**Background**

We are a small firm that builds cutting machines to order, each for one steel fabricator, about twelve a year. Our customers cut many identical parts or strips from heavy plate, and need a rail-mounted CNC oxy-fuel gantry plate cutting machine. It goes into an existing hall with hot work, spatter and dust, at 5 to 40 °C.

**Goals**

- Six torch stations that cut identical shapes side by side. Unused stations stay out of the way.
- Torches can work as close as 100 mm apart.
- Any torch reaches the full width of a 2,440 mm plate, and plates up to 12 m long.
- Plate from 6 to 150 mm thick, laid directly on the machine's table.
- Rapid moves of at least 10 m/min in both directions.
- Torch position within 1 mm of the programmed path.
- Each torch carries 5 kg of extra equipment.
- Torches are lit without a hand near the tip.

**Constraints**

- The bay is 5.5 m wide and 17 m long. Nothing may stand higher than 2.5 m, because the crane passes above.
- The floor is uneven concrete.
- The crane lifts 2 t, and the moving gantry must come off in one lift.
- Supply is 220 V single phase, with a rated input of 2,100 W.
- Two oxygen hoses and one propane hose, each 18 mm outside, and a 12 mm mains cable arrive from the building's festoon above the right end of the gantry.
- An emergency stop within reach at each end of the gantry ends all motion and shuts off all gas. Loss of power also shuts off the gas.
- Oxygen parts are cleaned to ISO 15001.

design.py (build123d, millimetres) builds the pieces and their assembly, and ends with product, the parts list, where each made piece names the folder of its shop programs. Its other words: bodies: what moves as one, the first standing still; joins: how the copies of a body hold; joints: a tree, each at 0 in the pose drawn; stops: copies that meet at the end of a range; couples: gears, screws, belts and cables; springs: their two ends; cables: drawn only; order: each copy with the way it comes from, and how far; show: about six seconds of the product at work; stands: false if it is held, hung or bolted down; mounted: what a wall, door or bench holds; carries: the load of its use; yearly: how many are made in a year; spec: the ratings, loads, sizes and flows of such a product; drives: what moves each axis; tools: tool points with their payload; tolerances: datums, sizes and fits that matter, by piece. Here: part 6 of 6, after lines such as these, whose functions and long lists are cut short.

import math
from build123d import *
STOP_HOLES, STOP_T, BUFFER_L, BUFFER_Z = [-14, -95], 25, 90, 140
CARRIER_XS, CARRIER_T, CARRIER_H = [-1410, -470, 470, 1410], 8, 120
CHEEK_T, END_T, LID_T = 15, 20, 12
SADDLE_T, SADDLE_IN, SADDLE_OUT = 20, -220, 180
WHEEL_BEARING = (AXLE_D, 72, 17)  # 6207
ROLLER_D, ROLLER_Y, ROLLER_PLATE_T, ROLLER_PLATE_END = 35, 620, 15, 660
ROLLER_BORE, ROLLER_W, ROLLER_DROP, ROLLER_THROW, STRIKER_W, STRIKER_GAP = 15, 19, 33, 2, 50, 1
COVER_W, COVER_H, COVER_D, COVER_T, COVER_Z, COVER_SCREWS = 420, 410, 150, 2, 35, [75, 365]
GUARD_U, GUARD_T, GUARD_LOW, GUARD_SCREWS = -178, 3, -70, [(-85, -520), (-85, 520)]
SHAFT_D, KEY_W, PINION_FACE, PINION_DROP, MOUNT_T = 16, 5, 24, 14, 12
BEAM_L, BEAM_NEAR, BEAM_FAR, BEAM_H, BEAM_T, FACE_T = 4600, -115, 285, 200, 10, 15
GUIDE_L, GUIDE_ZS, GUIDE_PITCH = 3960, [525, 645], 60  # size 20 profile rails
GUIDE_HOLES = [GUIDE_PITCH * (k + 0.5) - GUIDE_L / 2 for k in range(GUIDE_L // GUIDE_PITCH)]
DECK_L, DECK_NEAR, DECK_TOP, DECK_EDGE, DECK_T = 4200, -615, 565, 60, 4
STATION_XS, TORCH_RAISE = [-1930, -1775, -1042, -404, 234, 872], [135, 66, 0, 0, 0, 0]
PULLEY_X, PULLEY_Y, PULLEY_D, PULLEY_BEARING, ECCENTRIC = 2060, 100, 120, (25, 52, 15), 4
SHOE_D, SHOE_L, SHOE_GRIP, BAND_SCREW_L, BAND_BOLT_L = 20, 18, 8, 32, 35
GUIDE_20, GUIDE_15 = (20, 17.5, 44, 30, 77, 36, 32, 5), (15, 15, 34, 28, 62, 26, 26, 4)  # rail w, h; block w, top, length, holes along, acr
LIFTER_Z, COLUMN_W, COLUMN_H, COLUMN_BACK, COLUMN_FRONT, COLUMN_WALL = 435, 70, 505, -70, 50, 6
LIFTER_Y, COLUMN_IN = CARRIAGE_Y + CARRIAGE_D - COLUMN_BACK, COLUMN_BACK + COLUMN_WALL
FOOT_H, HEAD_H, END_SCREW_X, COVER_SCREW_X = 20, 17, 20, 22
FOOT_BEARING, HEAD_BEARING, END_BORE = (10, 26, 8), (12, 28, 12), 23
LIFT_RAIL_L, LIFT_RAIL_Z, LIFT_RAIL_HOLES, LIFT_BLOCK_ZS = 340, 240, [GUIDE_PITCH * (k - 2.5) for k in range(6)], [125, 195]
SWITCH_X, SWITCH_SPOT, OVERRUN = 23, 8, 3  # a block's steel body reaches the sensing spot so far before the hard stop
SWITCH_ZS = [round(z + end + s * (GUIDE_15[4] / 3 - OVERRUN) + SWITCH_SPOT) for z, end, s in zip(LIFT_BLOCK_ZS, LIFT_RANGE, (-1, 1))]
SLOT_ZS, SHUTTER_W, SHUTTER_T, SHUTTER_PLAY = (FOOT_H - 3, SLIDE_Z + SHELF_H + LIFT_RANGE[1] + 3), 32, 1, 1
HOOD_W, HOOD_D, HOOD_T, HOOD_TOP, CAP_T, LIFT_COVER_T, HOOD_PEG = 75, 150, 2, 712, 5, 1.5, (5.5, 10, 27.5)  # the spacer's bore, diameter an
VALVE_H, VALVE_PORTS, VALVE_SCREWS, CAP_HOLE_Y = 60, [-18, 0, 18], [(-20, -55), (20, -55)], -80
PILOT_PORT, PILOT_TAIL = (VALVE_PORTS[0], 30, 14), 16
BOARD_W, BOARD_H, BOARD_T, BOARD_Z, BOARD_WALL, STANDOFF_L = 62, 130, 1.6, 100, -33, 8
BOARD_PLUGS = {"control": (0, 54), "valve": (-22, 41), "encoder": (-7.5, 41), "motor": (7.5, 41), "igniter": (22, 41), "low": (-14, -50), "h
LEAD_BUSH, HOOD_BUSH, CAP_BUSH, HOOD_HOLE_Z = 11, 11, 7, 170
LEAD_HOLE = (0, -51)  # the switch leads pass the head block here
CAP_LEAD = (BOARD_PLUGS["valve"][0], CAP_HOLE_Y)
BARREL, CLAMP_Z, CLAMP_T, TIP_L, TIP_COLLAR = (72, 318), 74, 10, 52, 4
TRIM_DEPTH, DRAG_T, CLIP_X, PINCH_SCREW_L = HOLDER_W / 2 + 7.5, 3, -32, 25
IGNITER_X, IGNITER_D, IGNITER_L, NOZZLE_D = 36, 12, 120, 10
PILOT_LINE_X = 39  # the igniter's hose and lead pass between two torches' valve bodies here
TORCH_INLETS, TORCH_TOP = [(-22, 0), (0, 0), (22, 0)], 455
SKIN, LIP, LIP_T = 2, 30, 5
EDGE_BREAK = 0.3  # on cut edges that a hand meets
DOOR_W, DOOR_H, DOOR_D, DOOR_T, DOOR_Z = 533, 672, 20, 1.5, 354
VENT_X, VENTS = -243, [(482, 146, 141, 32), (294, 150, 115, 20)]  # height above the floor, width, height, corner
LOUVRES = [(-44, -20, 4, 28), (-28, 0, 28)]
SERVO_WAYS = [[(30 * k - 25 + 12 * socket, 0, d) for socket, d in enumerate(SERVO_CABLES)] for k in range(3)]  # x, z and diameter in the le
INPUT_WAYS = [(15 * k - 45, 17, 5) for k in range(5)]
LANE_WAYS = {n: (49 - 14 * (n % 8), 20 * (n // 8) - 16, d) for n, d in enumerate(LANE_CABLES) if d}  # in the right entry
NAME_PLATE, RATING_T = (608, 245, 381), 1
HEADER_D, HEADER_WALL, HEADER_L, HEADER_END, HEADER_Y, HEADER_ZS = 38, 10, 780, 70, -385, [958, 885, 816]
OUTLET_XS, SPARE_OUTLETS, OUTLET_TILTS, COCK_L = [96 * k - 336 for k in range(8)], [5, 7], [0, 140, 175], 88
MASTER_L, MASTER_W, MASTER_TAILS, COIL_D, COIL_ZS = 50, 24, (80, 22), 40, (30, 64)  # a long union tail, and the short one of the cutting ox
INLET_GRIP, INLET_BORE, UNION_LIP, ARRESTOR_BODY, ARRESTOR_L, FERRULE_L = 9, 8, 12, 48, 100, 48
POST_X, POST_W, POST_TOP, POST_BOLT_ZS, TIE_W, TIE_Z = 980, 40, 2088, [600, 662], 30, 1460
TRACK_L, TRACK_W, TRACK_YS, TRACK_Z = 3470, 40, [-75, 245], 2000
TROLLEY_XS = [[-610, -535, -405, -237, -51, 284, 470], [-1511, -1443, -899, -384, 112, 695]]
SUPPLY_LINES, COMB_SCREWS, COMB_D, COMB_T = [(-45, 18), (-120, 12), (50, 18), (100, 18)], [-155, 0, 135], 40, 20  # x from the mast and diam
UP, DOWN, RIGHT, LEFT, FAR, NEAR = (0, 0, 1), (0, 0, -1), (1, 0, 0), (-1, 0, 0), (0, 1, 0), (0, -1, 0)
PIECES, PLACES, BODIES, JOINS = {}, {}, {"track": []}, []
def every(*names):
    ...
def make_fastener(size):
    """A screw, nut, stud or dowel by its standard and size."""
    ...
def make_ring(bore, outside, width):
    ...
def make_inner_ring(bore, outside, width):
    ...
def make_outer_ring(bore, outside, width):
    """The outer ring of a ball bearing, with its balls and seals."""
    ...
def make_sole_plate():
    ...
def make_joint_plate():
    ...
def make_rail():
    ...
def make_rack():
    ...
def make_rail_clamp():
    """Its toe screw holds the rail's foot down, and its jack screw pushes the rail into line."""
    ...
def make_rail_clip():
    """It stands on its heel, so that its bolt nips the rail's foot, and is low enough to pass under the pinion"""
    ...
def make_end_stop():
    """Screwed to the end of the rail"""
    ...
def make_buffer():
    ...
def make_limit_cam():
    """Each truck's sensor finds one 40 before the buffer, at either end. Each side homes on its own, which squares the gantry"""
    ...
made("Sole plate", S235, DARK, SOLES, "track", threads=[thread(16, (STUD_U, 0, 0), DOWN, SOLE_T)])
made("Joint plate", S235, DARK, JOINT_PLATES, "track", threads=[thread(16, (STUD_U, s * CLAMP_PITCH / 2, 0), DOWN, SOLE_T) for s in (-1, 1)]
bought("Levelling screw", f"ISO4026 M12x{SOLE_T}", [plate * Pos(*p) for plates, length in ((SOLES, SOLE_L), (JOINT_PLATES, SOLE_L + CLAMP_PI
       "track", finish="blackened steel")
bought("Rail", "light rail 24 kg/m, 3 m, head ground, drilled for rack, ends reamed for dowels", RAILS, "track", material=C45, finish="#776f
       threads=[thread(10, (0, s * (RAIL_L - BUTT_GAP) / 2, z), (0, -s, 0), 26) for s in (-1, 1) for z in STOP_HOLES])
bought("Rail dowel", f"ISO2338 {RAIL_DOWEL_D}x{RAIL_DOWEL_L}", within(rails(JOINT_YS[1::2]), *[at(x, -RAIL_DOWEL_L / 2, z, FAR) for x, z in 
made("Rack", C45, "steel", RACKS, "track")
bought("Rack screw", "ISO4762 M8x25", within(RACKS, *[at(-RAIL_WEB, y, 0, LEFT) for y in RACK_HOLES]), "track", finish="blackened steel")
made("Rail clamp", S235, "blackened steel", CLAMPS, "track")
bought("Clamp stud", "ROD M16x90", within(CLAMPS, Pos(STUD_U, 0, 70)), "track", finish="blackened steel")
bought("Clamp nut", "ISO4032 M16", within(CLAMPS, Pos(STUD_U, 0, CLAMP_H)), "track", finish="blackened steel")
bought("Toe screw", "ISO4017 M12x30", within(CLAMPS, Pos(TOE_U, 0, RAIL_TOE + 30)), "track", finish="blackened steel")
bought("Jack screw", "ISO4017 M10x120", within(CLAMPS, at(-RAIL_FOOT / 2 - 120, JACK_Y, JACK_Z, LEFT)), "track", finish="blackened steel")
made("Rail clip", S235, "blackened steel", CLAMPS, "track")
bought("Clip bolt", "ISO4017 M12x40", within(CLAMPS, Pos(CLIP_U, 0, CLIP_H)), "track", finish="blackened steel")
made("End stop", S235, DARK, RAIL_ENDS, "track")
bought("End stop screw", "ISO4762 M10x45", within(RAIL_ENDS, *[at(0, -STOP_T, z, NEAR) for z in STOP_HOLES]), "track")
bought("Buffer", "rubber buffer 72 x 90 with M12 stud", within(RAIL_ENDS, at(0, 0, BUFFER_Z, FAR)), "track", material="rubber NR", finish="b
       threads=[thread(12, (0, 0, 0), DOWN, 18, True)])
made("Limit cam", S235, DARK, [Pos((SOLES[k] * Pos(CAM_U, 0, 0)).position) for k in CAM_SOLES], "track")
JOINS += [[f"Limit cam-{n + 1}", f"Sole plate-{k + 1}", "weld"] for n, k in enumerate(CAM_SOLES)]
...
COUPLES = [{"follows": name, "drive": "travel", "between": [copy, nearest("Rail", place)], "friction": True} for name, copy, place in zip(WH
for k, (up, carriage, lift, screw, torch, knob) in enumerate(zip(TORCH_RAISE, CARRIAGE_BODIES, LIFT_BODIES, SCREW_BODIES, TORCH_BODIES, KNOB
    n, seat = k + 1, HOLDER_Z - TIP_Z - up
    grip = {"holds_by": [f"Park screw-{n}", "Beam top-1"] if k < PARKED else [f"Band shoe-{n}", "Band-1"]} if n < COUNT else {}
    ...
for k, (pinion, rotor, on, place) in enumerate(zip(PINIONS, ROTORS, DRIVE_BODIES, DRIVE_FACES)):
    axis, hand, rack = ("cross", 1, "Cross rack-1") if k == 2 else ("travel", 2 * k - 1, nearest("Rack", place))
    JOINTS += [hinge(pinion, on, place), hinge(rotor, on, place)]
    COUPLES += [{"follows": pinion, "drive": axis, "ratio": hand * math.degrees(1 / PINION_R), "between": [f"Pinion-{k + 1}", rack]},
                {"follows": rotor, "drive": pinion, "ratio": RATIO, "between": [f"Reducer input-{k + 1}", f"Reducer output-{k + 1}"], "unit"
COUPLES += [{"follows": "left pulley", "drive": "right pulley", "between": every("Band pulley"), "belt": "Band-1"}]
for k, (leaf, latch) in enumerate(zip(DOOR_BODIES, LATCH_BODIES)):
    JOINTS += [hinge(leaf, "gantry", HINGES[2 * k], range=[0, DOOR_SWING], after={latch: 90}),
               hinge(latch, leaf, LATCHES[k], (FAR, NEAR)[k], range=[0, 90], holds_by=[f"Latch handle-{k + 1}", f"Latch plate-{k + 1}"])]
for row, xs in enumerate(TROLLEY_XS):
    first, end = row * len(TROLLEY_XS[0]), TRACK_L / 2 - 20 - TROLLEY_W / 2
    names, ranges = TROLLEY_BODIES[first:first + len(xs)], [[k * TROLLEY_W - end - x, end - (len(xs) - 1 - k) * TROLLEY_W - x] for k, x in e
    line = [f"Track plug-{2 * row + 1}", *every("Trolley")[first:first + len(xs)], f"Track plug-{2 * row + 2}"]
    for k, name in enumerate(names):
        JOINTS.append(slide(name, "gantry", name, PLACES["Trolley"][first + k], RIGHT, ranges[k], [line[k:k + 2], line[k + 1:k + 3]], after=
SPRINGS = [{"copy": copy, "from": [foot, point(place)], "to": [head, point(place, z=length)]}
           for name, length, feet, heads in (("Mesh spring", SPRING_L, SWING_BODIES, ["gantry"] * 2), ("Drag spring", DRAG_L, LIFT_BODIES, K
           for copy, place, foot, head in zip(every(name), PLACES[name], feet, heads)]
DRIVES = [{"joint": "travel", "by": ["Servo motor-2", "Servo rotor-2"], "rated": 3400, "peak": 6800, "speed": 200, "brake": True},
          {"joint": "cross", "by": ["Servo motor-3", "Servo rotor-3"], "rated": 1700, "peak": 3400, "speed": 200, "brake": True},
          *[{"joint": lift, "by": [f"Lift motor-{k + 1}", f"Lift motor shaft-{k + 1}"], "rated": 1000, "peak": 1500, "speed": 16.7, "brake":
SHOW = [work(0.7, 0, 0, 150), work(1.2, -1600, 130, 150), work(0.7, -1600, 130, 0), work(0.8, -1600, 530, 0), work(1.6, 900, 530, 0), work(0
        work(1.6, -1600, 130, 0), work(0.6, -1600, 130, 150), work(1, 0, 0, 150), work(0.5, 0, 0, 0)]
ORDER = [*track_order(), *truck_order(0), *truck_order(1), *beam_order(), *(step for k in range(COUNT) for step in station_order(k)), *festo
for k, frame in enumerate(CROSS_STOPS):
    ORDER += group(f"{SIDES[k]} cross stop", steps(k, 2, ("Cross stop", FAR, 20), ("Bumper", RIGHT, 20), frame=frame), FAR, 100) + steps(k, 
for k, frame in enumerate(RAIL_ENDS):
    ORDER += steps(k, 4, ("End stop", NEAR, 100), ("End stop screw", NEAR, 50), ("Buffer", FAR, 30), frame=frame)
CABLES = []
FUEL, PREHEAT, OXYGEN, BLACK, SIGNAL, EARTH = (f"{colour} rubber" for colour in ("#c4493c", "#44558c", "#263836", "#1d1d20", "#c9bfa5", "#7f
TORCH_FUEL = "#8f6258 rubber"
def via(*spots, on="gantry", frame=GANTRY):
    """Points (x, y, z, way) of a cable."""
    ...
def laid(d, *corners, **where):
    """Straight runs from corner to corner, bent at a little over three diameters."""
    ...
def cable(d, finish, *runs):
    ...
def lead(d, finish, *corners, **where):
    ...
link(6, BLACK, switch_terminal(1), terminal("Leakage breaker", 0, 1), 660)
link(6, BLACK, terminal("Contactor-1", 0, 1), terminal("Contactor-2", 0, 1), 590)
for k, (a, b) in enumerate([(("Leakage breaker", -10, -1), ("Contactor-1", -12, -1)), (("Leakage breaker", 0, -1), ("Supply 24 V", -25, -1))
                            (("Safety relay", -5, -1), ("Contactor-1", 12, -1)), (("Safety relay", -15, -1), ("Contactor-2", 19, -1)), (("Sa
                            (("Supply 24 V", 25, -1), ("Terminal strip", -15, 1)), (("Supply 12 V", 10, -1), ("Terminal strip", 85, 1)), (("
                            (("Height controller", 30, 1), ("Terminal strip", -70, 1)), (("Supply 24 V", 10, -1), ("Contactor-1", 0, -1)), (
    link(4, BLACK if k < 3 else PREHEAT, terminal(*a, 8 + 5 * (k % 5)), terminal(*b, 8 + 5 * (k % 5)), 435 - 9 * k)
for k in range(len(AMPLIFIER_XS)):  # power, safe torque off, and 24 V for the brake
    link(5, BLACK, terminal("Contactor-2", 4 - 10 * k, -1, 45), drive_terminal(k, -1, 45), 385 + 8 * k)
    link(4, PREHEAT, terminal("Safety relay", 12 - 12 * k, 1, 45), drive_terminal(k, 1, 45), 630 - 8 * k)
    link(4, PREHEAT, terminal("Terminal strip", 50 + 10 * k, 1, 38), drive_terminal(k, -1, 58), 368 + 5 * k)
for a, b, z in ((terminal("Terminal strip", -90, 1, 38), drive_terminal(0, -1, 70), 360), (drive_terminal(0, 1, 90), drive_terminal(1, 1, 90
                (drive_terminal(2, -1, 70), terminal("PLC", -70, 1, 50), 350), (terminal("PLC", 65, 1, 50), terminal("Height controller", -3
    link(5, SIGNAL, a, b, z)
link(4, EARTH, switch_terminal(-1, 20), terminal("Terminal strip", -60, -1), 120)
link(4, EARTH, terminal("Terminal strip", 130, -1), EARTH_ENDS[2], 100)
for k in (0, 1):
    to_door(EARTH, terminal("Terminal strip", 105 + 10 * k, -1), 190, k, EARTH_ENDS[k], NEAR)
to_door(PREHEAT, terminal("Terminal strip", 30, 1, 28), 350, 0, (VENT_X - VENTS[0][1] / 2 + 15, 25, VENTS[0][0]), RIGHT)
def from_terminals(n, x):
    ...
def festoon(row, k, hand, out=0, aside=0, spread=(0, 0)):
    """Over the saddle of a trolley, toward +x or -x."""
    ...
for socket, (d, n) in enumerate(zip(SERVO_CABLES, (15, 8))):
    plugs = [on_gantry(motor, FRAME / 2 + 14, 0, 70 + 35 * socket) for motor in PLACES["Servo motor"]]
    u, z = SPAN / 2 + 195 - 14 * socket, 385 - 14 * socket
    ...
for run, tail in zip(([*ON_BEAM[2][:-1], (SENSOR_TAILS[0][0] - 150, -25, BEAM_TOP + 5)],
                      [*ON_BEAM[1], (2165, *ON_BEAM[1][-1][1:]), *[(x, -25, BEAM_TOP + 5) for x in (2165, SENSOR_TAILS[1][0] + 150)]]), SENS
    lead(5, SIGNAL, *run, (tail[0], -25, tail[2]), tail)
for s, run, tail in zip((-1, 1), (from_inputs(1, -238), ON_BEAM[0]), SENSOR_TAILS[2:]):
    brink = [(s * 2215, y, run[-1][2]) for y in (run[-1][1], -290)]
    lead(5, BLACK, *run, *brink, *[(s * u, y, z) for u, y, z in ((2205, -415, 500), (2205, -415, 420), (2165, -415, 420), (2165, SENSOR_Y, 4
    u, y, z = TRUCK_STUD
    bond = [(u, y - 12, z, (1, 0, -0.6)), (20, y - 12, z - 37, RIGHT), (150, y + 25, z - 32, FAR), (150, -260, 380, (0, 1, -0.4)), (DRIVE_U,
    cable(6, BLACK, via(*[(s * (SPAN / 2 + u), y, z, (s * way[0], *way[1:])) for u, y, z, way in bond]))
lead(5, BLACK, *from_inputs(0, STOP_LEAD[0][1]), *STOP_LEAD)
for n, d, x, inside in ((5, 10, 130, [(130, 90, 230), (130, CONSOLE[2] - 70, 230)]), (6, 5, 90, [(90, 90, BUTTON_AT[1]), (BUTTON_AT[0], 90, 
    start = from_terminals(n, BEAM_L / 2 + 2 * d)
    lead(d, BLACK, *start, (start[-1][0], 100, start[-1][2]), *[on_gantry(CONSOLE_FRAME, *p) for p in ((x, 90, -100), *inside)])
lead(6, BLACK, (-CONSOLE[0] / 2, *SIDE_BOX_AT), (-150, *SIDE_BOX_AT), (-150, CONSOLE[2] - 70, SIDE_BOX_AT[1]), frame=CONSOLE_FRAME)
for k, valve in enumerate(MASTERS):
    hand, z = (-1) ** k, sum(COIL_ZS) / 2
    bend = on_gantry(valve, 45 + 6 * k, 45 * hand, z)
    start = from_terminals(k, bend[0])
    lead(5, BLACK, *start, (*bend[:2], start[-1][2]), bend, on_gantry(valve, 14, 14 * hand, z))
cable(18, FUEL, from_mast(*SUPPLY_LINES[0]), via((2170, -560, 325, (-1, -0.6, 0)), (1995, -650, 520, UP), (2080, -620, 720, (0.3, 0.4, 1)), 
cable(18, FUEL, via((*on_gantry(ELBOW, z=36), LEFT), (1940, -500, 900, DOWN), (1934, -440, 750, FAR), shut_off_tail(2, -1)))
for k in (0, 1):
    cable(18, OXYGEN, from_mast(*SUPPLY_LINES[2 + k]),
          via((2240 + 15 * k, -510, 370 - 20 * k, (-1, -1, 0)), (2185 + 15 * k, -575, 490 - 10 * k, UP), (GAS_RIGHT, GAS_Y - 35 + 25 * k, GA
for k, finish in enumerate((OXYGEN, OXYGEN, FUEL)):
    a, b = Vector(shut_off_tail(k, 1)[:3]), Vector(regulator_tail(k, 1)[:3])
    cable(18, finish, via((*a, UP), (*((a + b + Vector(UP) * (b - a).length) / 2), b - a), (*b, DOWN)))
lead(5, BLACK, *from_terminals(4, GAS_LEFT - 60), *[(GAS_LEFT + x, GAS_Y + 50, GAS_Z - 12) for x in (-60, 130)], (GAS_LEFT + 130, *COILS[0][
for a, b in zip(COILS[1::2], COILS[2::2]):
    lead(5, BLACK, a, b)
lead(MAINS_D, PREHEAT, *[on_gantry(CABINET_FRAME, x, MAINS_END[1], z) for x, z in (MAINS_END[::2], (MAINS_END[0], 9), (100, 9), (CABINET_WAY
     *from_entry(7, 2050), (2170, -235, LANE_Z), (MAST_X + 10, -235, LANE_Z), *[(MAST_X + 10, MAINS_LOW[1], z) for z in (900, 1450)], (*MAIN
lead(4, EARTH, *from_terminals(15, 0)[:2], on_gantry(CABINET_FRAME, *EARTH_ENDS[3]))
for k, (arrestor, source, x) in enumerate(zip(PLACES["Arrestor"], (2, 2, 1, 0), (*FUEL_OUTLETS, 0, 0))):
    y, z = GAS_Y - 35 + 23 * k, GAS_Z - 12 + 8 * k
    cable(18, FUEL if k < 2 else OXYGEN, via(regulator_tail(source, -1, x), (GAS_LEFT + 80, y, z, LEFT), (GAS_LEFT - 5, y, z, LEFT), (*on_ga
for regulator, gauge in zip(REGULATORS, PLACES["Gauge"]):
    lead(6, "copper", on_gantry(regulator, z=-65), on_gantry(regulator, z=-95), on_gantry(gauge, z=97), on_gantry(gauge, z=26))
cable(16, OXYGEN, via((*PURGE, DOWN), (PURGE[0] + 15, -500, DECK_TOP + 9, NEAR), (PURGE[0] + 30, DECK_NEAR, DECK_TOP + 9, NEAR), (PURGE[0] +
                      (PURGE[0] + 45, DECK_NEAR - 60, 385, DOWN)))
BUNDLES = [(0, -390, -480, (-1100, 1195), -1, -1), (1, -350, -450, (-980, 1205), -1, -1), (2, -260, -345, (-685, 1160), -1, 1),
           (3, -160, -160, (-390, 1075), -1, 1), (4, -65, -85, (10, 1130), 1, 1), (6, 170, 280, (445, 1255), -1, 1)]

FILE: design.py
for k, (outlet, rise, tie, (loop_x, loop_z), near, far) in enumerate(BUNDLES):
    station, carriage = STATION_XS[k], dict(on=CARRIAGE_BODIES[k], frame=LIFTERS[k])
    torch, valve_z = dict(on=TORCH_BODIES[k], frame=TORCHES[k]), HOOD_TOP + CAP_T
    bow = TORCH_RAISE[k]  # the lines of a raised torch bow out, and are long enough for its lowest setting
    near_x, far_x = (xs[k] for xs in TROLLEY_XS)
    lean = lambda run: max(0, min(0.55, (run - 60) / 700))
    across = (far_x - near_x, TRACK_YS[1] - TRACK_YS[0], 0)

    def hanging(out, aside):
        return [*via((tie - near * out, TRACK_YS[0] + aside, TIE_Z, (tie - rise, 0, 900))), *festoon(0, k, near, out, aside, (0, lean(near * (loop_x - near_x)))),
                *via((loop_x + aside, sum(TRACK_YS) / 2 + aside, loop_z + out, across)), *festoon(1, k, far, out, aside, (lean(far * (far_x - loop_x)), lean(far * (station - far_x))))]

    def plug(name, out):
        x, z = BOARD_PLUGS[name]
        return [(x, y, COLUMN_H + BOARD_Z + z) for y in (BOARD_WALL - STANDOFF_L - BOARD_T, out)]

    for line, (header, finish, out, aside) in enumerate(zip(HEADERS, (TORCH_FUEL, PREHEAT, BLACK), (11, 0, 0), (0, -7, 7))):
        port, (inlet, _) = VALVE_PORTS[-line], TORCH_INLETS[-line]
        x, drift = OUTLET_XS[outlet], (rise - OUTLET_XS[outlet]) * (outlet != 1)
        under = [(x + 0.45 * drift, -485 + 70 * line, 566 + 20 * line, (drift, 100, 0)), (rise + aside, -280, 720, UP), (rise + aside, -250, 1000, (0, 0.3, 1))] if line else []
        cable(12, finish, via((x, 0, HEADER_D / 2 + COCK_L, UP), frame=header), via(*under), hanging(out, aside), via((port, -20, valve_z + VALVE_H + 25, DOWN), **carriage))
        cable(12, finish, via((port, 55, valve_z + 30, FAR), (inlet, 270 + bow, 520, DOWN), **carriage), via((inlet, 0, TORCH_TOP, DOWN), **torch))
    cable(10, PREHEAT, laid(10, *from_terminals(9 + k, rise + 22), (rise + 22, -235, 950)), hanging(22, 0), laid(10, (0, CAP_HOLE_Y, valve_z + 90), *plug("control", CAP_HOLE_Y)[::-1], **carriage))
    for name in ("motor", "encoder"):
        x = BOARD_PLUGS[name][0]
        lead(4, BLACK, *plug(name, -62), (x, -62, MOTOR_Z + 129), (x, -20.5, MOTOR_Z + 129), **carriage)
    lead(5, BLACK, *plug("valve", CAP_HOLE_Y), (*CAP_LEAD, valve_z + 30), (CAP_LEAD[0], -46, valve_z + 30), **carriage)
    stem, z = CLAMP_Z + CLAMP_T + IGNITER_L, COLUMN_H + HOOD_HOLE_Z + 3
    cable(4, BLACK, laid(4, *plug("igniter", -62), (27, -62, z), (27, 16, z), (0, 42, z - 3), (0, 70, z - 3), **carriage), via((36, 240 + bow, 480, DOWN), **carriage),
          via((PILOT_LINE_X, 22, TORCH_TOP - 60, DOWN), (IGNITER_X, 22, stem, DOWN), (IGNITER_X, IGNITER_D / 2, stem - 16, NEAR), **torch))
    cable(7, TORCH_FUEL, via((PILOT_PORT[0], PILOT_PORT[1] + PILOT_TAIL, valve_z + PILOT_PORT[2], FAR), (36, 262 + bow, 500, DOWN), **carriage),
          via(*[(PILOT_LINE_X, 0, high, DOWN) for high in (TORCH_TOP - 60, BARREL[1])], (IGNITER_X, 0, stem + PILOT_TAIL, DOWN), **torch))
    x, tail = BOARD_PLUGS["gap"][0], point(LIFTERS[k].inverse() * PLACES["Gap sensor"][k], z=30)
    lead(4, BLACK, *plug("gap", -84), (x, -84, COLUMN_H - 35), (x, tail[1], COLUMN_H - 105), (x, *tail[1:]), tail, **carriage)
    for name, s, z in zip(("low", "high"), (-1, 1), SWITCH_ZS):
        past = [(SWITCH_X, -44, SWITCH_ZS[1] + 45), (SWITCH_X, -44, SWITCH_ZS[0] + 85)] if s < 0 else []
        lead(3, BLACK, *plug(name, -56), *[(2 * s, LEAD_HOLE[1], COLUMN_H + e) for e in (15, -35)], *past, *[(SWITCH_X, COLUMN_IN + 7.5, z + e) for e in (45, 14)], **carriage)


# ======== Assembly

def deburred(piece, t=None):
    """A piece that is too large for the tumbler has its cut edges broken by hand: on both faces of a plate of thickness t, or at both ends of a sawn bar."""
    t = t or max(piece.bounding_box().size)
    with BuildPart() as part:
        add(piece)
        sides = part.faces().filter_by(lambda f: any(abs(e.length - t) < 0.01 for e in f.edges()))
        chamfer(sides.edges().filter_by(lambda e: not e.is_closed and abs(e.length - t) > 0.01), EDGE_BREAK)
    return part.part


def copies(name, piece):
    return [place * piece for place in PLACES[name]]


def fasteners(name):
    return copies(name, make_fastener(PIECES[name]["bought"]))


if __name__ == "__main__":
    assembly = Compound(children=[
        *copies("Sole plate", make_sole_plate()),  # Sole plate
        *copies("Joint plate", make_joint_plate()),  # Joint plate
        *fasteners("Levelling screw"),  # Levelling screw
        *copies("Rail", make_rail()),  # Rail
        *fasteners("Rail dowel"),  # Rail dowel
        *copies("Rack", make_rack()),  # Rack
        *fasteners("Rack screw"),  # Rack screw
        *copies("Rail clamp", make_rail_clamp()),  # Rail clamp
        *fasteners("Clamp stud"),  # Clamp stud
        *fasteners("Clamp nut"),  # Clamp nut
        *fasteners("Toe screw"),  # Toe screw
        *fasteners("Jack screw"),  # Jack screw
        *copies("Rail clip", make_rail_clip()),  # Rail clip
        *fasteners("Clip bolt"),  # Clip bolt
        *copies("End stop", deburred(make_end_stop(), STOP_T)),  # End stop
        *fasteners("End stop screw"),  # End stop screw
        *copies("Buffer", make_buffer()),  # Buffer
        *copies("Limit cam", make_limit_cam()),  # Limit cam
        *copies("Sleeper", deburred(make_sleeper())),  # Sleeper
        *copies("Slat carrier", deburred(make_slat_carrier(), CARRIER_T)),  # Slat carrier
        *copies("Slat", deburred(make_slat())),  # Slat
        *copies("Work plate", make_work_plate()),  # Work plate
        *copies("Remnant", make_remnant()),  # Remnant
        *copies("Inner cheek", deburred(make_inner_cheek(), CHEEK_T)),  # Inner cheek
        *copies("Outer cheek", deburred(make_outer_cheek(), CHEEK_T)),  # Outer cheek
        *copies("Truck end", deburred(make_truck_end(), END_T)),  # Truck end
        *copies("Short lid", deburred(make_short_lid(), LID_T)),  # Short lid
        *copies("Long lid", deburred(make_long_lid(), LID_T)),  # Long lid
        *copies("Riser face", deburred(make_riser_face(), LID_T)),  # Riser face
        *copies("Riser slope", make_riser_slope()),  # Riser slope
        *copies("Lifting lug", make_lifting_lug()),  # Lifting lug
        *copies("Saddle", deburred(make_saddle(), SADDLE_T)),  # Saddle
        *copies("Roller plate", make_roller_plate()),  # Roller plate
        *copies("Wheel", make_wheel()),  # Wheel
        *copies("Wheel bearing outer", make_outer_ring(*WHEEL_BEARING)),  # Wheel bearing outer
        *copies("Wheel bearing inner", make_inner_ring(*WHEEL_BEARING)),  # Wheel bearing inner
        *copies("Circlip", make_circlip()),  # Circlip
        *copies("Axle", make_axle()),  # Axle
        *copies("Axle sleeve", make_axle_sleeve()),  # Axle sleeve
        *copies("Keeper", make_keeper()),  # Keeper
        *fasteners("Keeper bolt"),  # Keeper bolt
        *copies("Roller post", make_roller_post()),  # Roller post
        *copies("Side roller inner", make_ring(ROLLER_BORE, 27, ROLLER_W)),  # Side roller inner
        *copies("Side roller", make_ring(27.1, ROLLER_D, ROLLER_W - 1)),  # Side roller
        *copies("Roller washer", make_end_washer()),  # Roller washer
        *fasteners("Roller screw"),  # Roller screw
        *fasteners("Roller bolt"),  # Roller bolt
        *copies("Striker", make_striker()),  # Striker
        *copies("Scraper", make_scraper()),  # Scraper
        *fasteners("Scraper screw"),  # Scraper screw
        *copies("Nose", make_nose()),  # Nose
        *fasteners("Nose screw"),  # Nose screw
        *copies("Drive cover", deburred(make_drive_cover(), COVER_T)),  # Drive cover
        *fasteners("Drive cover screw"),  # Drive cover screw
        *copies("Spatter guard", deburred(make_spatter_guard(), GUARD_T)),  # Spatter guard
        *fasteners("Guard screw"),  # Guard screw
        *copies("Swing plate", deburred(make_swing_plate(), MOUNT_T)),  # Swing plate
        *copies("Spring lug", make_spring_lug()),  # Spring lug
        *copies("Pivot block", make_pivot_block()),  # Pivot block
        *fasteners("Pivot block screw"),  # Pivot block screw
        *copies("Pivot pin", make_pivot_pin()),  # Pivot pin
        *fasteners("Pivot screw"),  # Pivot screw
        *fasteners("Spring rod"),  # Spring rod
        *fasteners("Backlash nut"),  # Backlash nut
        *copies("Mesh spring", make_mesh_spring()),  # Mesh spring
        *copies("Spring seat", make_spring_seat()),  # Spring seat
        *fasteners("Preload nut"),  # Preload nut
        *copies("Reducer", make_reducer()),  # Reducer
        *copies("Reducer output", make_reducer_output()),  # Reducer output
        *copies("Reducer input", make_reducer_input()),  # Reducer input
        *fasteners("Reducer screw"),  # Reducer screw
        *copies("Servo motor", make_servo_motor()),  # Servo motor
        *copies("Servo rotor", make_servo_rotor()),  # Servo rotor
        *fasteners("Servo screw"),  # Servo screw
        *copies("Pinion", make_pinion()),  # Pinion
        *copies("End washer", make_end_washer()),  # End washer
        *fasteners("Pinion screw"),  # Pinion screw
        *copies("Pinion guard", make_pinion_guard()),  # Pinion guard
        *fasteners("Pinion guard screw"),  # Pinion guard screw
        *copies("Beam floor", deburred(make_beam_floor(), BEAM_T)),  # Beam floor
        *copies("Beam top", deburred(make_beam_top(), BEAM_T)),  # Beam top
        *copies("Rear web", deburred(make_rear_web())),  # Rear web
        *copies("Guide web", deburred(make_guide_web())),  # Guide web
        *copies("Diaphragm", make_diaphragm()),  # Diaphragm
        *copies("Beam end", make_beam_end()),  # Beam end
        *copies("Bolt pad", make_bolt_pad()),  # Bolt pad
        *copies("Deck bearer", make_deck_bearer()),  # Deck bearer
        *copies("Rack pad", make_rack_pad()),  # Rack pad
        *copies("End shelf", make_end_shelf()),  # End shelf
        *copies("Shelf gusset", make_shelf_gusset()),  # Shelf gusset
        *copies("Hoist eye", make_hoist_eye()),  # Hoist eye
        *copies("Gap flag", make_gap_flag()),  # Gap flag
        *fasteners("Beam bolt"),  # Beam bolt
        *fasteners("Beam dowel"),  # Beam dowel
        *copies("Left deck", deburred(make_left_deck(), DECK_T)),  # Left deck
        *copies("Right deck", deburred(make_right_deck(), DECK_T)),  # Right deck
        *copies("Cable strap", make_cable_strap()),  # Cable strap
        *fasteners("Deck screw"),  # Deck screw
        *copies("Cable duct", make_cable_duct()),  # Cable duct
        *fasteners("Duct screw"),  # Duct screw
        *copies("Heat shield", deburred(make_heat_shield(), SKIN)),  # Heat shield
        *copies("Shield hanger", make_shield_hanger()),  # Shield hanger
        *fasteners("Hanger screw"),  # Hanger screw
        *copies("Cross guide", make_profile_rail(GUIDE_20, GUIDE_L, GUIDE_HOLES)),  # Cross guide
        *fasteners("Guide screw"),  # Guide screw
        *copies("Cross rack", make_cross_rack()),  # Cross rack
        *fasteners("Cross rack screw"),  # Cross rack screw
        *copies("Band pulley", make_band_pulley()),  # Band pulley
        *copies("Pulley bearing outer", make_outer_ring(*PULLEY_BEARING)),  # Pulley bearing outer
        *copies("Pulley bearing inner", make_inner_ring(*PULLEY_BEARING)),  # Pulley bearing inner
        *copies("Pulley post", make_pulley_post()),  # Pulley post
        *copies("Pulley spacer", make_pulley_spacer()),  # Pulley spacer
        *fasteners("Pulley bolt"),  # Pulley bolt
        *copies("Pulley guard", make_pulley_guard()),  # Pulley guard
        *fasteners("Pulley guard screw"),  # Pulley guard screw
        *copies("Band", make_band()),  # Band
        *copies("Cross stop", make_cross_stop()),  # Cross stop
        *fasteners("Cross stop screw"),  # Cross stop screw
        *copies("Bumper", make_bumper()),  # Bumper
        *copies("Sensor angle", make_sensor_angle()),  # Sensor angle
        *fasteners("Sensor angle screw"),  # Sensor angle screw
        *copies("Sensor bracket", make_sensor_bracket()),  # Sensor bracket
        *fasteners("Sensor bracket screw"),  # Sensor bracket screw
        *copies("Limit sensor", make_limit_sensor()),  # Limit sensor
        *copies("Carriage", make_carriage()),  # Carriage
        *copies("Carriage arm", make_carriage_arm()),  # Carriage arm
        *copies("Drive arm", make_drive_arm()),  # Drive arm

        *copies("Band clamp", make_band_clamp()),  # Band clamp
        *copies("Band shoe", make_band_shoe()),  # Band shoe
        *copies("Band screw", make_clamp_lever(BAND_SCREW_L)),  # Band screw
        *copies("Park screw", make_hand_screw(60)),  # Park screw
        *fasteners("Band bolt"),  # Band bolt
        *fasteners("Band bolt nut"),  # Band bolt nut
        *copies("Gap sensor", make_gap_sensor()),  # Gap sensor
        *copies("Cross block", make_ball_block(GUIDE_20)),  # Cross block
        *fasteners("Cross block screw"),  # Cross block screw
        *copies("Column", make_column()),  # Column
        *fasteners("Column screw"),  # Column screw
        *copies("Foot block", make_foot_block()),  # Foot block
        *copies("Head block", make_head_block()),  # Head block
        *fasteners("End block screw"),  # End block screw
        *copies("Lift rail", make_profile_rail(GUIDE_15, LIFT_RAIL_L, LIFT_RAIL_HOLES)),  # Lift rail
        *fasteners("Lift rail screw"),  # Lift rail screw
        *copies("Lift block", make_ball_block(GUIDE_15)),  # Lift block
        *fasteners("Lift stop"),  # Lift stop
        *fasteners("Lift stop nut"),  # Lift stop nut
        *copies("Lift switch", make_lift_switch()),  # Lift switch
        *fasteners("Switch screw"),  # Switch screw
        *copies("Foot bearing outer", make_outer_ring(*FOOT_BEARING)),  # Foot bearing outer
        *copies("Foot bearing inner", make_inner_ring(*FOOT_BEARING)),  # Foot bearing inner
        *copies("Head bearing outer", make_outer_ring(*HEAD_BEARING)),  # Head bearing outer
        *copies("Head bearing inner", make_inner_ring(*HEAD_BEARING)),  # Head bearing inner
        *copies("Ball screw", make_ball_screw()),  # Ball screw
        *copies("Ball nut", make_ball_nut()),  # Ball nut
        *fasteners("Ball nut screw"),  # Ball nut screw
        *copies("Lock nut", make_fine_nut()),  # Lock nut
        *copies("Coupling", make_coupling()),  # Coupling
        *copies("Motor stool", make_motor_stool()),  # Motor stool
        *copies("Lift motor", make_lift_motor()),  # Lift motor
        *copies("Lift motor shaft", make_lift_motor_shaft()),  # Lift motor shaft
        *fasteners("Lift motor screw"),  # Lift motor screw
        *copies("Slide block", make_slide_block()),  # Slide block
        *fasteners("Slide screw"),  # Slide screw
        *copies("Slot shutter", deburred(make_slot_shutter(), SHUTTER_T)),  # Slot shutter
        *copies("Slide arm", make_slide_arm()),  # Slide arm
        *fasteners("Arm screw"),  # Arm screw
        *copies("Lifter cover", deburred(make_lifter_cover(), LIFT_COVER_T)),  # Lifter cover
        *copies("Hood", make_hood()),  # Hood
        *copies("Hood cap", make_hood_cap()),  # Hood cap
        *copies("Hood hatch", make_hood_hatch()),  # Hood hatch
        *fasteners("Hatch nut"),  # Hatch nut
        *fasteners("Hatch screw"),  # Hatch screw
        *copies("Cable gland", make_cable_gland()),  # Cable gland
        *copies("Hood spacer", make_hood_spacer()),  # Hood spacer
        *fasteners("Hood screw"),  # Hood screw
        *fasteners("Lifter cover screw"),  # Lifter cover screw
        *copies("Valve block", make_valve_block()),  # Valve block
        *fasteners("Valve block screw"),  # Valve block screw
        *copies("Board bracket", make_board_bracket()),  # Board bracket
        *fasteners("Bracket screw"),  # Bracket screw
        *copies("Station board", make_station_board()),  # Station board
        *fasteners("Standoff"),  # Standoff
        *fasteners("Board screw"),  # Board screw
        *copies("Lead grommet", make_bush(LEAD_BUSH, HEAD_H + 2)),  # Lead grommet
        *copies("Hood grommet", make_bush(HOOD_BUSH, HOOD_T)),  # Hood grommet
        *copies("Cap grommet", make_bush(CAP_BUSH, CAP_T)),  # Cap grommet
        *copies("Holder", make_holder()),  # Holder
        *fasteners("Holder screw"),  # Holder screw
        *copies("Pinch screw", make_clamp_lever(PINCH_SCREW_L)),  # Pinch screw
        *copies("Trim knob", make_trim_knob()),  # Trim knob
        *copies("Friction washer", make_ring(20.2, 34, DRAG_T)),  # Friction washer
        *copies("Drag spring", make_drag_spring()),  # Drag spring
        *copies("Drag washer", make_ring(10.5, 20, 2)),  # Drag washer
        *copies("E-clip", make_e_clip()),  # E-clip
        *copies("Torch", make_torch()),  # Torch
        *copies("Cutting tip", make_cutting_tip()),  # Cutting tip
        *copies("Tip nut", make_tip_nut()),  # Tip nut
        *copies("Igniter clamp", make_igniter_clamp()),  # Igniter clamp
        *fasteners("Igniter clamp screw"),  # Igniter clamp screw
        *copies("Igniter", make_igniter()),  # Igniter
        *fasteners("Igniter set screw"),  # Igniter set screw
        *copies("Cabinet shell", make_cabinet_shell()),  # Cabinet shell
        *copies("Switch side", deburred(make_switch_side(), SKIN)),  # Switch side
        *copies("Cabinet side", deburred(make_cabinet_side(), SKIN)),  # Cabinet side
        *copies("Main switch", make_main_switch()),  # Main switch
        *copies("Switch handle", make_switch_handle()),  # Switch handle
        *fasteners("Main switch screw"),  # Main switch screw
        *copies("Left cable entry", make_cable_entry(sum(SERVO_WAYS, INPUT_WAYS))),  # Left cable entry
        *copies("Right cable entry", make_cable_entry(LANE_WAYS.values())),  # Right cable entry
        *fasteners("Entry nut"),  # Entry nut
        *fasteners("Entry screw"),  # Entry screw
        *copies("Cabinet frame", deburred(make_cabinet_frame(), LIP_T)),  # Cabinet frame
        *copies("Mullion tab", make_mullion_tab()),  # Mullion tab
        *copies("Mullion", make_mullion()),  # Mullion
        *fasteners("Mullion screw"),  # Mullion screw
        *copies("Left door", deburred(make_left_door(), DOOR_T)),  # Left door
        *copies("Right door", deburred(make_right_door(), DOOR_T)),  # Right door
        *copies("Door rim", make_door_rim()),  # Door rim
        *copies("Hinge leaf", make_hinge_leaf()),  # Hinge leaf
        *copies("Hinge knuckle", make_hinge_knuckle()),  # Hinge knuckle
        *fasteners("Hinge pin"),  # Hinge pin
        *copies("Filter fan", make_vent(*VENTS[0][1:], 55, LOUVRES[0], (57, 123))),  # Filter fan
        *copies("Outlet filter", make_vent(*VENTS[1][1:], 16, LOUVRES[1])),  # Outlet filter
        *fasteners("Vent screw"),  # Vent screw
        *copies("Latch plate", make_latch_plate()),  # Latch plate
        *copies("Latch handle", make_latch_handle()),  # Latch handle
        *fasteners("Latch screw"),  # Latch screw
        *copies("Latch cam", make_latch_cam()),  # Latch cam
        *fasteners("Cam screw"),  # Cam screw
        *copies("Panel boss", make_panel_boss()),  # Panel boss
        *copies("Gear panel", make_gear_panel()),  # Gear panel
        *fasteners("Panel bolt"),  # Panel bolt
        *copies("Earth stud", make_earth_stud()),  # Earth stud
        *fasteners("Earth nut"),  # Earth nut
        *copies("Door seal", make_door_seal()),  # Door seal
        *copies("Top hat rail", make_top_hat_rail()),  # Top hat rail
        *copies("Servo drive", make_servo_drive()),  # Servo drive
        *fasteners("Gear screw"),  # Gear screw
        *copies("Leakage breaker", make_rail_gear("Leakage breaker")),  # Leakage breaker
        *copies("Contactor", make_rail_gear("Contactor")),  # Contactor
        *copies("Safety relay", make_rail_gear("Safety relay")),  # Safety relay
        *copies("Supply 24 V", make_rail_gear("Supply 24 V")),  # Supply 24 V
        *copies("Supply 12 V", make_rail_gear("Supply 12 V")),  # Supply 12 V
        *copies("PLC", make_rail_gear("PLC")),  # PLC
        *copies("Height controller", make_rail_gear("Height controller")),  # Height controller
        *copies("Terminal strip", make_rail_gear("Terminal strip")),  # Terminal strip
        *copies("Gas box shell", make_gas_box_shell()),  # Gas box shell
        *copies("Gas box side", deburred(make_gas_box_side(), SKIN)),  # Gas box side
        *copies("Gas box frame", deburred(make_gas_box_frame(), LIP_T)),  # Gas box frame
        *copies("Gas box panel", deburred(make_gas_box_panel(), SKIN)),  # Gas box panel
        *copies("Name plate", deburred(make_name_plate(), SKIN)),  # Name plate
        *copies("Regulator", make_regulator([0])),  # Regulator
        *copies("Fuel regulator", make_regulator(FUEL_OUTLETS)),  # Fuel regulator
        *copies("Shut-off valve", make_shut_off_valve()),  # Shut-off valve
        *fasteners("Shut-off screw"),  # Shut-off screw
        *copies("Gauge", make_gauge()),  # Gauge
        *copies("Inlet elbow", make_inlet_elbow()),  # Inlet elbow
        *fasteners("Box bolt"),  # Box bolt
        *copies("Pedestal", make_pedestal()),  # Pedestal
        *copies("Pedestal plate", make_pedestal_plate()),  # Pedestal plate
        *fasteners("Pedestal bolt"),  # Pedestal bolt
        *fasteners("Pedestal nut"),  # Pedestal nut
        *copies("Console shell", make_console_shell()),  # Console shell
        *copies("Console side", deburred(make_console_side(), SKIN)),  # Console side
        *copies("Console frame", deburred(make_console_frame(), LIP_T)),  # Console frame
        *copies("Console panel", deburred(make_console_panel(), SKIN)),  # Console panel
        *copies("Rating plate", deburred(make_rating_plate(), RATING_T)),  # Rating plate
        *fasteners("Panel screw"),  # Panel screw
        *copies("Controller", make_controller()),  # Controller
        *copies("Switch box", make_switch_box()),  # Switch box
        *fasteners("Controller screw"),  # Controller screw
        *fasteners("Switch box screw"),  # Switch box screw
        *copies("Stop box", make_stop_box()),  # Stop box
        *fasteners("Stop box screw"),  # Stop box screw
        *copies("Stop button", make_stop_button()),  # Stop button
        *copies("Panel nut", make_panel_nut()),  # Panel nut
        *copies("Grommet", make_grommet()),  # Grommet
        *copies("Fuel header", make_header()),  # Fuel header
        *copies("Fuel header end", make_header_end()),  # Fuel header end
        *copies("Preheat header", make_header()),  # Preheat header
        *copies("Preheat header end", make_header_end()),  # Preheat header end
        *copies("Cutting header", make_header()),  # Cutting header
        *copies("Cutting header end", make_header_end()),  # Cutting header end
        *copies("Manifold stand", make_manifold_stand()),  # Manifold stand
        *copies("Stand foot", make_stand_foot()),  # Stand foot
        *fasteners("Stand screw"),  # Stand screw
        *copies("U-bolt", make_u_bolt()),  # U-bolt
        *fasteners("U-bolt nut"),  # U-bolt nut
        *copies("Outlet cock", make_outlet_cock()),  # Outlet cock
        *copies("Spare cock", make_outlet_cock(shut=True)),  # Spare cock
        *copies("Pipe cap", make_pipe_cap()),  # Pipe cap
        *copies("Purge valve", make_purge_valve()),  # Purge valve
        *copies("Twin fork", make_inlet_branch((-1, 1))),  # Twin fork
        *copies("Offset elbow", make_inlet_branch((1,))),  # Offset elbow
        *copies("Reducing nipple", make_reducing_nipple()),  # Reducing nipple
        *copies("Master valve", make_master_valve(MASTER_TAILS[0])),  # Master valve
        *copies("Cutting valve", make_master_valve(MASTER_TAILS[1])),  # Cutting valve
        *copies("Master coil", make_master_coil()),  # Master coil
        *copies("Union nut", make_union_nut()),  # Union nut
        *copies("Arrestor", make_arrestor()),  # Arrestor
        *copies("Hose ferrule", make_hose_ferrule()),  # Hose ferrule
        *copies("Festoon post", deburred(make_festoon_post())),  # Festoon post
        *copies("Post ear", make_post_ear()),  # Post ear
        *copies("Festoon arm", deburred(make_festoon_arm())),  # Festoon arm
        *copies("Festoon tie", make_festoon_tie()),  # Festoon tie
        *copies("Festoon track", make_festoon_track()),  # Festoon track
        *copies("Track bracket", make_track_bracket()),  # Track bracket
        *fasteners("Track screw"),  # Track screw
        *copies("Track plug", make_track_plug()),  # Track plug
        *fasteners("Plug bolt"),  # Plug bolt
        *fasteners("Plug nut"),  # Plug nut
        *copies("Trolley", make_trolley()),  # Trolley
        *copies("Supply mast", deburred(make_supply_mast())),  # Supply mast
        *copies("Mast sleeve", make_mast_sleeve()),  # Mast sleeve
        *fasteners("Mast bolt"),  # Mast bolt
        *copies("Mast arm", deburred(make_mast_arm())),  # Mast arm
        *copies("Cable gallows", deburred(make_cable_gallows())),  # Cable gallows
        *copies("Gallows arm", deburred(make_gallows_arm())),  # Gallows arm
        *copies("Hose comb", deburred(make_hose_comb(), COMB_T)),  # Hose comb
        *fasteners("Comb screw"),  # Comb screw
        *copies("Hose relief", make_bend_relief(SUPPLY_LINES[0][1])),  # Hose relief
        *copies("Mains relief", make_bend_relief(SUPPLY_LINES[1][1])),  # Mains relief
        *copies("Cable tie", make_cable_tie()),  # Cable tie
        *fasteners("Upright bolt"),  # Upright bolt
    ])

product = {
    "name": "CNC oxy-fuel gantry plate cutting machine",
    "yearly": 12,

    "pieces": PIECES, "bodies": BODIES, "joins": JOINS, "joints": JOINTS, "stops": STOPS, "couples": COUPLES, "drives": DRIVES,
    "springs": SPRINGS,
    "tools": [{"on": f"Torch-{k + 1}", "at": point(place), "payload_kg": 5} for k, place in enumerate(TORCHES)],
    # 220 V 16 A, single phase with earth: mast, main switch, leakage breaker. It feeds both supplies and, through both contactors in series, the three servo drives.
    # 24 V 40 A, from Supply 24 V: PLC, safety relay, contactor coils, height controller, fan, sensors, gas valves, servo brakes (7.2 A together) and the six station boards (3.3 A each at most).
    # Each 24 V branch starts at a fuse terminal: 4 A for each station, 6.3 A for the gas valves and servo brakes, 2 A for PLC, height controller, sensors and fan, and 2 A for the stop circuit with the contactor coils.
    # 12 V 4.5 A, from Supply 12 V: the controller, by the console cable. This also carries its EtherCAT to the three drives, the PLC and the height controller. The switch box is wired to the controller.
    # Each servo motor has its own drive (2.8 A, 8.4 A peak), a power cable 4 x 1 mm2 with 2 x 0.75 mm2 for the brake (d 8) and an encoder cable (d 6). The controller homes each side of the travel, and stops at 2 mm of skew.
    # Each station board has a control cable 12 x 0.5 mm2, screened (d 10), behind a 4 A fuse terminal. Its bridge pulses the lift motor either way, up to 1.9 A and as far as that way's end switch.
    # Its transistors switch brake, flame, cutting oxygen and pilot with spark; encoder, flame and gap signals pass on to the cabinet.
    # A lifter homes on its upper end switch. The operator sets each torch's height over the plate, and the height controller returns to it by the encoder.
    # The PLC has 17 inputs in use (limit, gap and flame sensors, stop circuit) and 23 outputs (stations, master valves, shut-off valves). The fan goes to the 24 V terminals.
    # The gap sensor of the leftmost working station ends the cross travel to the left; the PLC masks those of parked stations.
    # Both stop buttons lie in series on the safety relay. It takes the drives' torque off and drops both contactors, whose mirror contacts lie in its reset loop.
    # Two poles of each cut the drives, two in series the 24 V of the lifters, of the servo brakes and of all gas valves. The shut-off valves and the valve blocks then close without a bypass.
    # Earth runs from the main switch to the terminal strip, on to a stud on the cabinet, on each door and on the beam, to each servo in its power cable, and from there to its truck.
    "cables": CABLES,
    "carries": [{"on": every("Slat")[-10:], "newtons": 28000}],  # a metre of plate, 2440 wide and 150 thick
    "order": ORDER,
    # The beam's dowel holes are reamed through saddle and floor together, once the trucks are aligned and bolted.
    "tolerances": {"together": [["Saddle", "Beam floor"]]},
    "show": SHOW,
    # Each temperature is an estimate for the piece's hottest spot in a long cut: the tip's face, the torch's head, the igniter's mouth.
    "spec": {"grams": 6360000, "volts": 220, "watts": 2100,
             "hot": {copy: heat for name, heat in (("Cutting tip", 400), ("Tip nut", 250), ("Torch", 150), ("Igniter clamp", 150), ("Igniter", 300)) for copy in every(name)},
             "flows": [{"of": gas, "bar": bar, "in": point(inlet, z=ARRESTOR_L - 5), "out": point(header, OUTLET_XS[0], 0, HEADER_D / 2 + COCK_L - 5), "bore": 3}
                       for (gas, bar), inlet, header in zip((("propane", 1), ("oxygen", 5), ("oxygen", 10)), PLACES["Arrestor"][1:], HEADERS)]},
    # The sole and joint plates are anchored. The table stands on its sleepers by its own weight, and is listed with them
    "stands": False, "mounted": every("Sole plate", "Joint plate", "Sleeper"),
}
